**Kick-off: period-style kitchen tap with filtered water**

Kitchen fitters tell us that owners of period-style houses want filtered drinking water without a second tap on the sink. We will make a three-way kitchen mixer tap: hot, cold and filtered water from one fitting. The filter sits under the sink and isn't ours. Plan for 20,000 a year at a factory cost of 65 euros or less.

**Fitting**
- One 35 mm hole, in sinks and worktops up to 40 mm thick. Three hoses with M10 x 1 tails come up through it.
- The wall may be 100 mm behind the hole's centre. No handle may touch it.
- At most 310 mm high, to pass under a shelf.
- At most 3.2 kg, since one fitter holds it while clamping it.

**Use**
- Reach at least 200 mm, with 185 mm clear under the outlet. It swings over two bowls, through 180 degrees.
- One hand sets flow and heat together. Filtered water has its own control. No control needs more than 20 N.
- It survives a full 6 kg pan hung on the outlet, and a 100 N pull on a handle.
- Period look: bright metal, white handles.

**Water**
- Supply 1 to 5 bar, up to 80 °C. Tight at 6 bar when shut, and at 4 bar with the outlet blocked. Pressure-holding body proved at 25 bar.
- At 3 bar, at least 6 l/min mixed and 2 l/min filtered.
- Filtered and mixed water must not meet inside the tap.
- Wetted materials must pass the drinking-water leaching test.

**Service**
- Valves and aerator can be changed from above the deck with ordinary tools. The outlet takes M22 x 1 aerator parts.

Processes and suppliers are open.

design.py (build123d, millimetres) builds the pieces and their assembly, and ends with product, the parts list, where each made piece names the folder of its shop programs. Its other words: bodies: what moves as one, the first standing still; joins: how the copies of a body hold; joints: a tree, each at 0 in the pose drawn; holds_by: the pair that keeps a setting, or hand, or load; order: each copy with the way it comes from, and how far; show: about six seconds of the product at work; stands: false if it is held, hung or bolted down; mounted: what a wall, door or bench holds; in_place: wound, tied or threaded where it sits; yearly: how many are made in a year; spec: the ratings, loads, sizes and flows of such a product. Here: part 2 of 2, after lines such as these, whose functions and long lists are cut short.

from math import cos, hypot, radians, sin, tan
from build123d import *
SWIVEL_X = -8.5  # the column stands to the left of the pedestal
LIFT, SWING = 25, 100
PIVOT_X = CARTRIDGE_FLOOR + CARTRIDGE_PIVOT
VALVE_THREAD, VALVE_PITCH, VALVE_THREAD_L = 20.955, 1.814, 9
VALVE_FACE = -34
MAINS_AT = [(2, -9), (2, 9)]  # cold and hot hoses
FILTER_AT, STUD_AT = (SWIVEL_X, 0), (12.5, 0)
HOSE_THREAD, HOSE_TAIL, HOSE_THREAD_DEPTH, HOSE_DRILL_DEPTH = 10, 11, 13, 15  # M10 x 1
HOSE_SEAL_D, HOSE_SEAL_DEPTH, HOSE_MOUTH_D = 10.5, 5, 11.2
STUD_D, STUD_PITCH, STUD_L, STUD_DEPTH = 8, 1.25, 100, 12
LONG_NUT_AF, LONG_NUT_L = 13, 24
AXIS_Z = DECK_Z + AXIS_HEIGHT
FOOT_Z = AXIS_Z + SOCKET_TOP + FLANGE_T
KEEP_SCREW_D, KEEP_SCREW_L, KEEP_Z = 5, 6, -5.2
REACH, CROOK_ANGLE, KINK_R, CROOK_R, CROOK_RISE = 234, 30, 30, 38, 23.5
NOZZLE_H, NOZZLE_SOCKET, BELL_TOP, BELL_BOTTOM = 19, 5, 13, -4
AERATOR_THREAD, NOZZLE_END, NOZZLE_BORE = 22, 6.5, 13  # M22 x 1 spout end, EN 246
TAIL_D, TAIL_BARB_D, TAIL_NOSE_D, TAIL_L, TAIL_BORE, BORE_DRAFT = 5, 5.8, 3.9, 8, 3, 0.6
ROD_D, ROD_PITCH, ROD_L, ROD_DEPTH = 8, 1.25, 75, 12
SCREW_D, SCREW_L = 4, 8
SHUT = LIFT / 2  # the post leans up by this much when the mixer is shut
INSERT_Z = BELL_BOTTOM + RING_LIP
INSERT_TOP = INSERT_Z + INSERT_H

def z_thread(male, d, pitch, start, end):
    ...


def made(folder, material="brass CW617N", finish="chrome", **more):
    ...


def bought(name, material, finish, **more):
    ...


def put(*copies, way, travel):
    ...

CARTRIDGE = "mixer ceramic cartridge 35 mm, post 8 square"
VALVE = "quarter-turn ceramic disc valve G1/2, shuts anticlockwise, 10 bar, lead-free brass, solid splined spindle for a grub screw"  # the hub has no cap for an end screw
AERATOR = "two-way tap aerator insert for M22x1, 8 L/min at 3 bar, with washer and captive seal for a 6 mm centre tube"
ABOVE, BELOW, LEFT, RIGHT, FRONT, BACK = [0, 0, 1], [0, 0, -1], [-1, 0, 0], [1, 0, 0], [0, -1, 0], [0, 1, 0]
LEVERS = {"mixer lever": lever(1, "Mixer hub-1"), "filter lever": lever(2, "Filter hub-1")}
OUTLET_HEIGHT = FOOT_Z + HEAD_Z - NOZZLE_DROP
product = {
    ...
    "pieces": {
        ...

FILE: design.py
        "Head finial": made("head_finial", "brass CW724R"),  # the upper one closes the waterway
        "Collar": made("collar"),
        "Spout tube": made("spout_tube", "brass C260"),
        "Nozzle": made("nozzle", "brass CW724R", threads=z_thread(True, AERATOR_THREAD, 1, NOZZLE_END, BELL_TOP)),

        "Aerator ring": made("aerator_ring", "brass CW724R", threads=z_thread(False, AERATOR_THREAD, 1, NOZZLE_END, BELL_TOP)),
        "Mixer hub": made("mixer_hub", "zinc"),
        "Filter hub": made("filter_hub", "zinc"),
        "Hub plug": made("hub_plug", "rubber EPDM", "grey rubber"),
        "Grip": made("grip", "melamine", "white plastic"),
        "Lever finial": made("lever_finial"),
        "Swivel bush": made("swivel_bush", "acetal (POM)", "black plastic"),
        "Nipple": made("nipple", "acetal (POM)", "white plastic"),
        "Outlet tip": made("outlet_tip", "acetal (POM)", "white plastic"),
        "Clamp plate": made("clamp_plate", "structural steel S355", "zinc steel"),
        "Clamp gasket": made("clamp_gasket", "rubber EPDM", "black rubber"),
        "Base seal": made("base_seal", "foam", "black rubber"),  # closed-cell EPDM
        "Cartridge body": bought(CARTRIDGE, "pom", "white plastic", grams=35),
        "Cartridge seals": bought(CARTRIDGE, "rubber", "black rubber", grams=0.7, flexible=True),
        "Cartridge carrier": bought(CARTRIDGE, "pom", "grey plastic", grams=4.5),
        "Cartridge post": bought(CARTRIDGE, "brass", "brass", grams=12.1),
        "Valve body": bought(VALVE, "brass", "brass", grams=42.2, threads=z_thread(True, VALVE_THREAD, VALVE_PITCH, -VALVE_THREAD_L, 0)),
        "Valve spindle": bought(VALVE, "brass", "brass", grams=14),
        "Valve seal": bought(VALVE, "rubber EPDM", "black rubber", grams=0.4),
        "Valve sealing ring": bought("flat sealing ring DIN 7603 21 x 26 x 1.5, copper, for G 1/2", "copper", "copper"),
        "Aerator insert": bought(AERATOR, "pom", "grey plastic", grams=2),
        "Aerator washer": bought(AERATOR, "rubber EPDM", "black rubber", grams=0.3),
        "Aerator seal": bought(AERATOR, "rubber EPDM", "black rubber", grams=0.1),
        "Inner pipe": bought("drinking-water tube 8 x 4, silicone, 80 Shore A", "silicone", "white rubber"),
        "Guide ring": bought("split piston guide ring 22 x 18.9 x 4, acetal", "pom", "black plastic", flexible=True),
        "Hose": bought("braided tap hose DN6, M10x1 tail, 10 bar, lead-free", "stainless steel 304", "stainless steel", grams=60,
                       threads=z_thread(True, HOSE_THREAD, 1, HOSE_SEAL_DEPTH, HOSE_TAIL)),
        "Long nut": bought("coupling nut DIN 6334 M8", "brass", "brass", threads=z_thread(False, STUD_D, STUD_PITCH, 0, LONG_NUT_L)),
        "Grip cushion": bought("flat ring 8 x 12 x 1, nylon", "pa66", "white nylon"),
        "Stud": bought(f"ROD M{STUD_D}x{STUD_L}", "stainless steel 304", "stainless steel"),
        "Lever rod with thread lock": bought(f"ROD M{ROD_D}x{ROD_L}", "stainless steel 304", "stainless steel"),  # cold-worked, class A2-70
        "Hub screw with thread lock": bought(f"ISO4026 M{SCREW_D}x{SCREW_L}", "stainless steel 304", "stainless steel"),
        "Swivel screw with thread lock": bought(f"ISO4026 M{KEEP_SCREW_D}x{KEEP_SCREW_L}", "stainless steel 304", "stainless steel"),
        "Swivel O-ring": bought("ORING 18x2", "rubber EPDM", "black rubber"),
        "Nipple O-ring": bought("ORING 5x1.5", "rubber EPDM", "black rubber"),
        "Hose O-ring": bought("ORING 8x1.5", "rubber EPDM", "black rubber"),
    },
    "bodies": {
        "body": ["Body-1"],
        "spout": ["Column-1", "Head finial-1", "Head finial-2", "Collar-1", "Spout tube-1", "Nozzle-1", "Aerator ring-1", "Aerator insert-1", "Aerator washer-1",
                  "Aerator seal-1", "Outlet tip-1", "Inner pipe-1", "Nipple-1", "Swivel O-ring-1", "Swivel O-ring-2", "Guide ring-1"],
        "carrier": ["Cartridge carrier-1"],
        "mixer lever": ["Cartridge post-1", "Hub screw with thread lock-1", "Hub plug-1", *LEVERS["mixer lever"]],
        "filter lever": ["Valve spindle-1", "Hub screw with thread lock-2", "Hub plug-2", *LEVERS["filter lever"]],
    },
    "joins": [
        *[[piece, "Column-1", "solder"] for piece in ("Head finial-1", "Head finial-2", "Spout tube-1")],  # silver brazed by torch
        ["Collar-1", "Spout tube-1", "solder"], ["Nozzle-1", "Spout tube-1", "solder"],  # likewise; the filler also runs between collar and head
        ["Nipple-1", "Column-1", "snap"], ["Outlet tip-1", "Nozzle-1", "snap"],
        ["Inner pipe-1", "Nipple-1", "press"], ["Inner pipe-1", "Outlet tip-1", "press"],  # pushed over barbs
        ["Hub plug-1", "Mixer hub-1", "press"], ["Hub plug-2", "Filter hub-1", "press"],
    ],
    "joints": [
        {"name": "swivel", "type": "hinge", "on": "body", "moves": "spout", "at": [SWIVEL_X, 0, FOOT_Z], "axis": ABOVE,
         "holds_by": ["Swivel O-ring-1", "Body-1"]},  # the drag of both O-rings
        {"name": "heat", "type": "hinge", "on": "body", "moves": "carrier", "at": [PIVOT_X, 0, AXIS_Z], "axis": RIGHT, "range": [-SWING / 2, SWING / 2],
         "holds_by": ["Cartridge carrier-1", "Cartridge body-1"]},  # here and below, the friction of the ceramic discs
        {"name": "flow", "type": "hinge", "on": "carrier", "moves": "mixer lever", "at": [PIVOT_X, 0, AXIS_Z], "axis": BACK, "range": [0, LIFT],
         "holds_by": ["Cartridge post-1", "Cartridge carrier-1"]},
        {"name": "filter", "type": "hinge", "on": "body", "moves": "filter lever", "at": [VALVE_FACE, 0, AXIS_Z], "axis": RIGHT, "range": [0, 90],
         "holds_by": ["Valve spindle-1", "Valve body-1"]},
    ],

    "order": [
        {"group": "spout", "steps": [
            {"put": ["Column-1"]},
            put("Collar-1", way=FRONT, travel=20), put("Spout tube-1", way=FRONT, travel=30), put("Nozzle-1", way=BELOW, travel=15),
            put("Head finial-1", way=ABOVE, travel=10), put("Head finial-2", way=BACK, travel=10),
            # The brazed spout is plated here. A cord is blown through it, and draws the wetted pipe in from the nozzle.
            {"put": ["Inner pipe-1"], "in_place": "threaded"},
            put("Outlet tip-1", way=BELOW, travel=25),  # onto the end that still hangs out, then into its seat
            put("Nipple-1", way=BELOW, travel=25),  # likewise, while the cord stretches the other end 30 mm out of the spigot
            {"group": "aerator", "steps": [{"put": ["Aerator ring-1"]}, put("Aerator insert-1", "Aerator seal-1", "Aerator washer-1", way=ABOVE, travel=20)]},
            put("@aerator", way=BELOW, travel=20),
            put("Swivel O-ring-1", "Swivel O-ring-2", way=BELOW, travel=20), put("Guide ring-1", way=BELOW, travel=10),
            put("Swivel bush-1", way=BACK, travel=15), put("Swivel bush-2", way=FRONT, travel=15)]},
        *[{"group": name, "steps": [{"put": copies[:1]}, *[put(copy, way=ABOVE, travel=ROD_L) for copy in copies[1:]]]} for name, copies in LEVERS.items()],
        {"put": ["Body-1"]},
        put("Cartridge body-1", "Cartridge seals-1", "Cartridge carrier-1", "Cartridge post-1", way=RIGHT, travel=55),
        put("Lock nut-1", way=RIGHT, travel=40), put("Dome-1", way=RIGHT, travel=25),
        put("Valve sealing ring-1", way=LEFT, travel=10), put("Valve body-1", "Valve spindle-1", "Valve seal-1", way=LEFT, travel=30),
        put("Cover ring-1", way=LEFT, travel=45),
        put("Nipple O-ring-1", way=ABOVE, travel=30), put("@spout", way=ABOVE, travel=35), put("Swivel screw with thread lock-1", way=BACK, travel=12),
        put("@mixer lever", way=[cos(radians(SHUT)), 0, sin(radians(SHUT))], travel=30), put("@filter lever", way=LEFT, travel=30),
        put("Hub screw with thread lock-1", "Hub screw with thread lock-2", way=BACK, travel=25), put("Hub plug-1", "Hub plug-2", way=BACK, travel=10),
        put("Stud-1", way=BELOW, travel=45),
        *[step for n in (1, 2, 3) for step in (
            {"group": f"hose {n}", "steps": [{"put": [f"Hose-{n}"]}, put(f"Hose O-ring-{n}", way=ABOVE, travel=15)]}, put(f"@hose {n}", way=BELOW, travel=45))],
        # The installer puts the tap through the deck between base seal and gasket; the deck is left out
        *[put(copy, way=BELOW, travel=75) for copy in ("Base ring-1", "Base seal-1", "Clamp gasket-1", "Clamp plate-1", "Long nut-1")],
    ],
    "show": [
        {"move": {"flow": LIFT}, "seconds": 0.8}, {"move": {"heat": 45}, "seconds": 0.7}, {"move": {"heat": -45}, "seconds": 1},
        {"move": {"heat": 0, "flow": 0}, "seconds": 0.7}, {"move": {"swivel": -70}, "seconds": 1},
        {"move": {"filter": 90}, "seconds": 0.9}, {"move": {"filter": 0, "swivel": 0}, "seconds": 1.1},
    ],
    "stands": False,
    "mounted": ["Base ring-1", "Base seal-1", "Clamp gasket-1"],

    "spec": {
        "mates": [["Body-1", "M10x1"], ["Body-1", "G1/2"], ["Nozzle-1", "M22x1"]],
        "celsius": [5, 80],
        "loads": [{"in": "Body-1", "bar": 25}, {"on": "Nozzle-1", "newtons": 63, "way": BELOW},  # a full pan hung on the spout
                  {"on": "Lever finial-1", "newtons": 100, "way": RIGHT}, {"on": "Lever finial-2", "newtons": 100, "way": BACK}],  # a hand's full force
        "flows": [
            *[{"of": "water", "bar": 6, "in": [x, y, 2], "out": [SWIVEL_X + 6, -REACH, OUTLET_HEIGHT + INSERT_TOP + 1],
               "open": {"flow": LIFT}, "shut": {"flow": 0}, "bore": 5} for x, y in MAINS_AT],  # round the inner pipe, a ring of greater area
            {"of": "water", "bar": 6, "in": [*FILTER_AT, 2], "out": [SWIVEL_X, -REACH, OUTLET_HEIGHT + INSERT_Z + 1],
             "open": {"filter": 90}, "shut": {"filter": 0}, "bore": TAIL_BORE},
        ],
    },
}
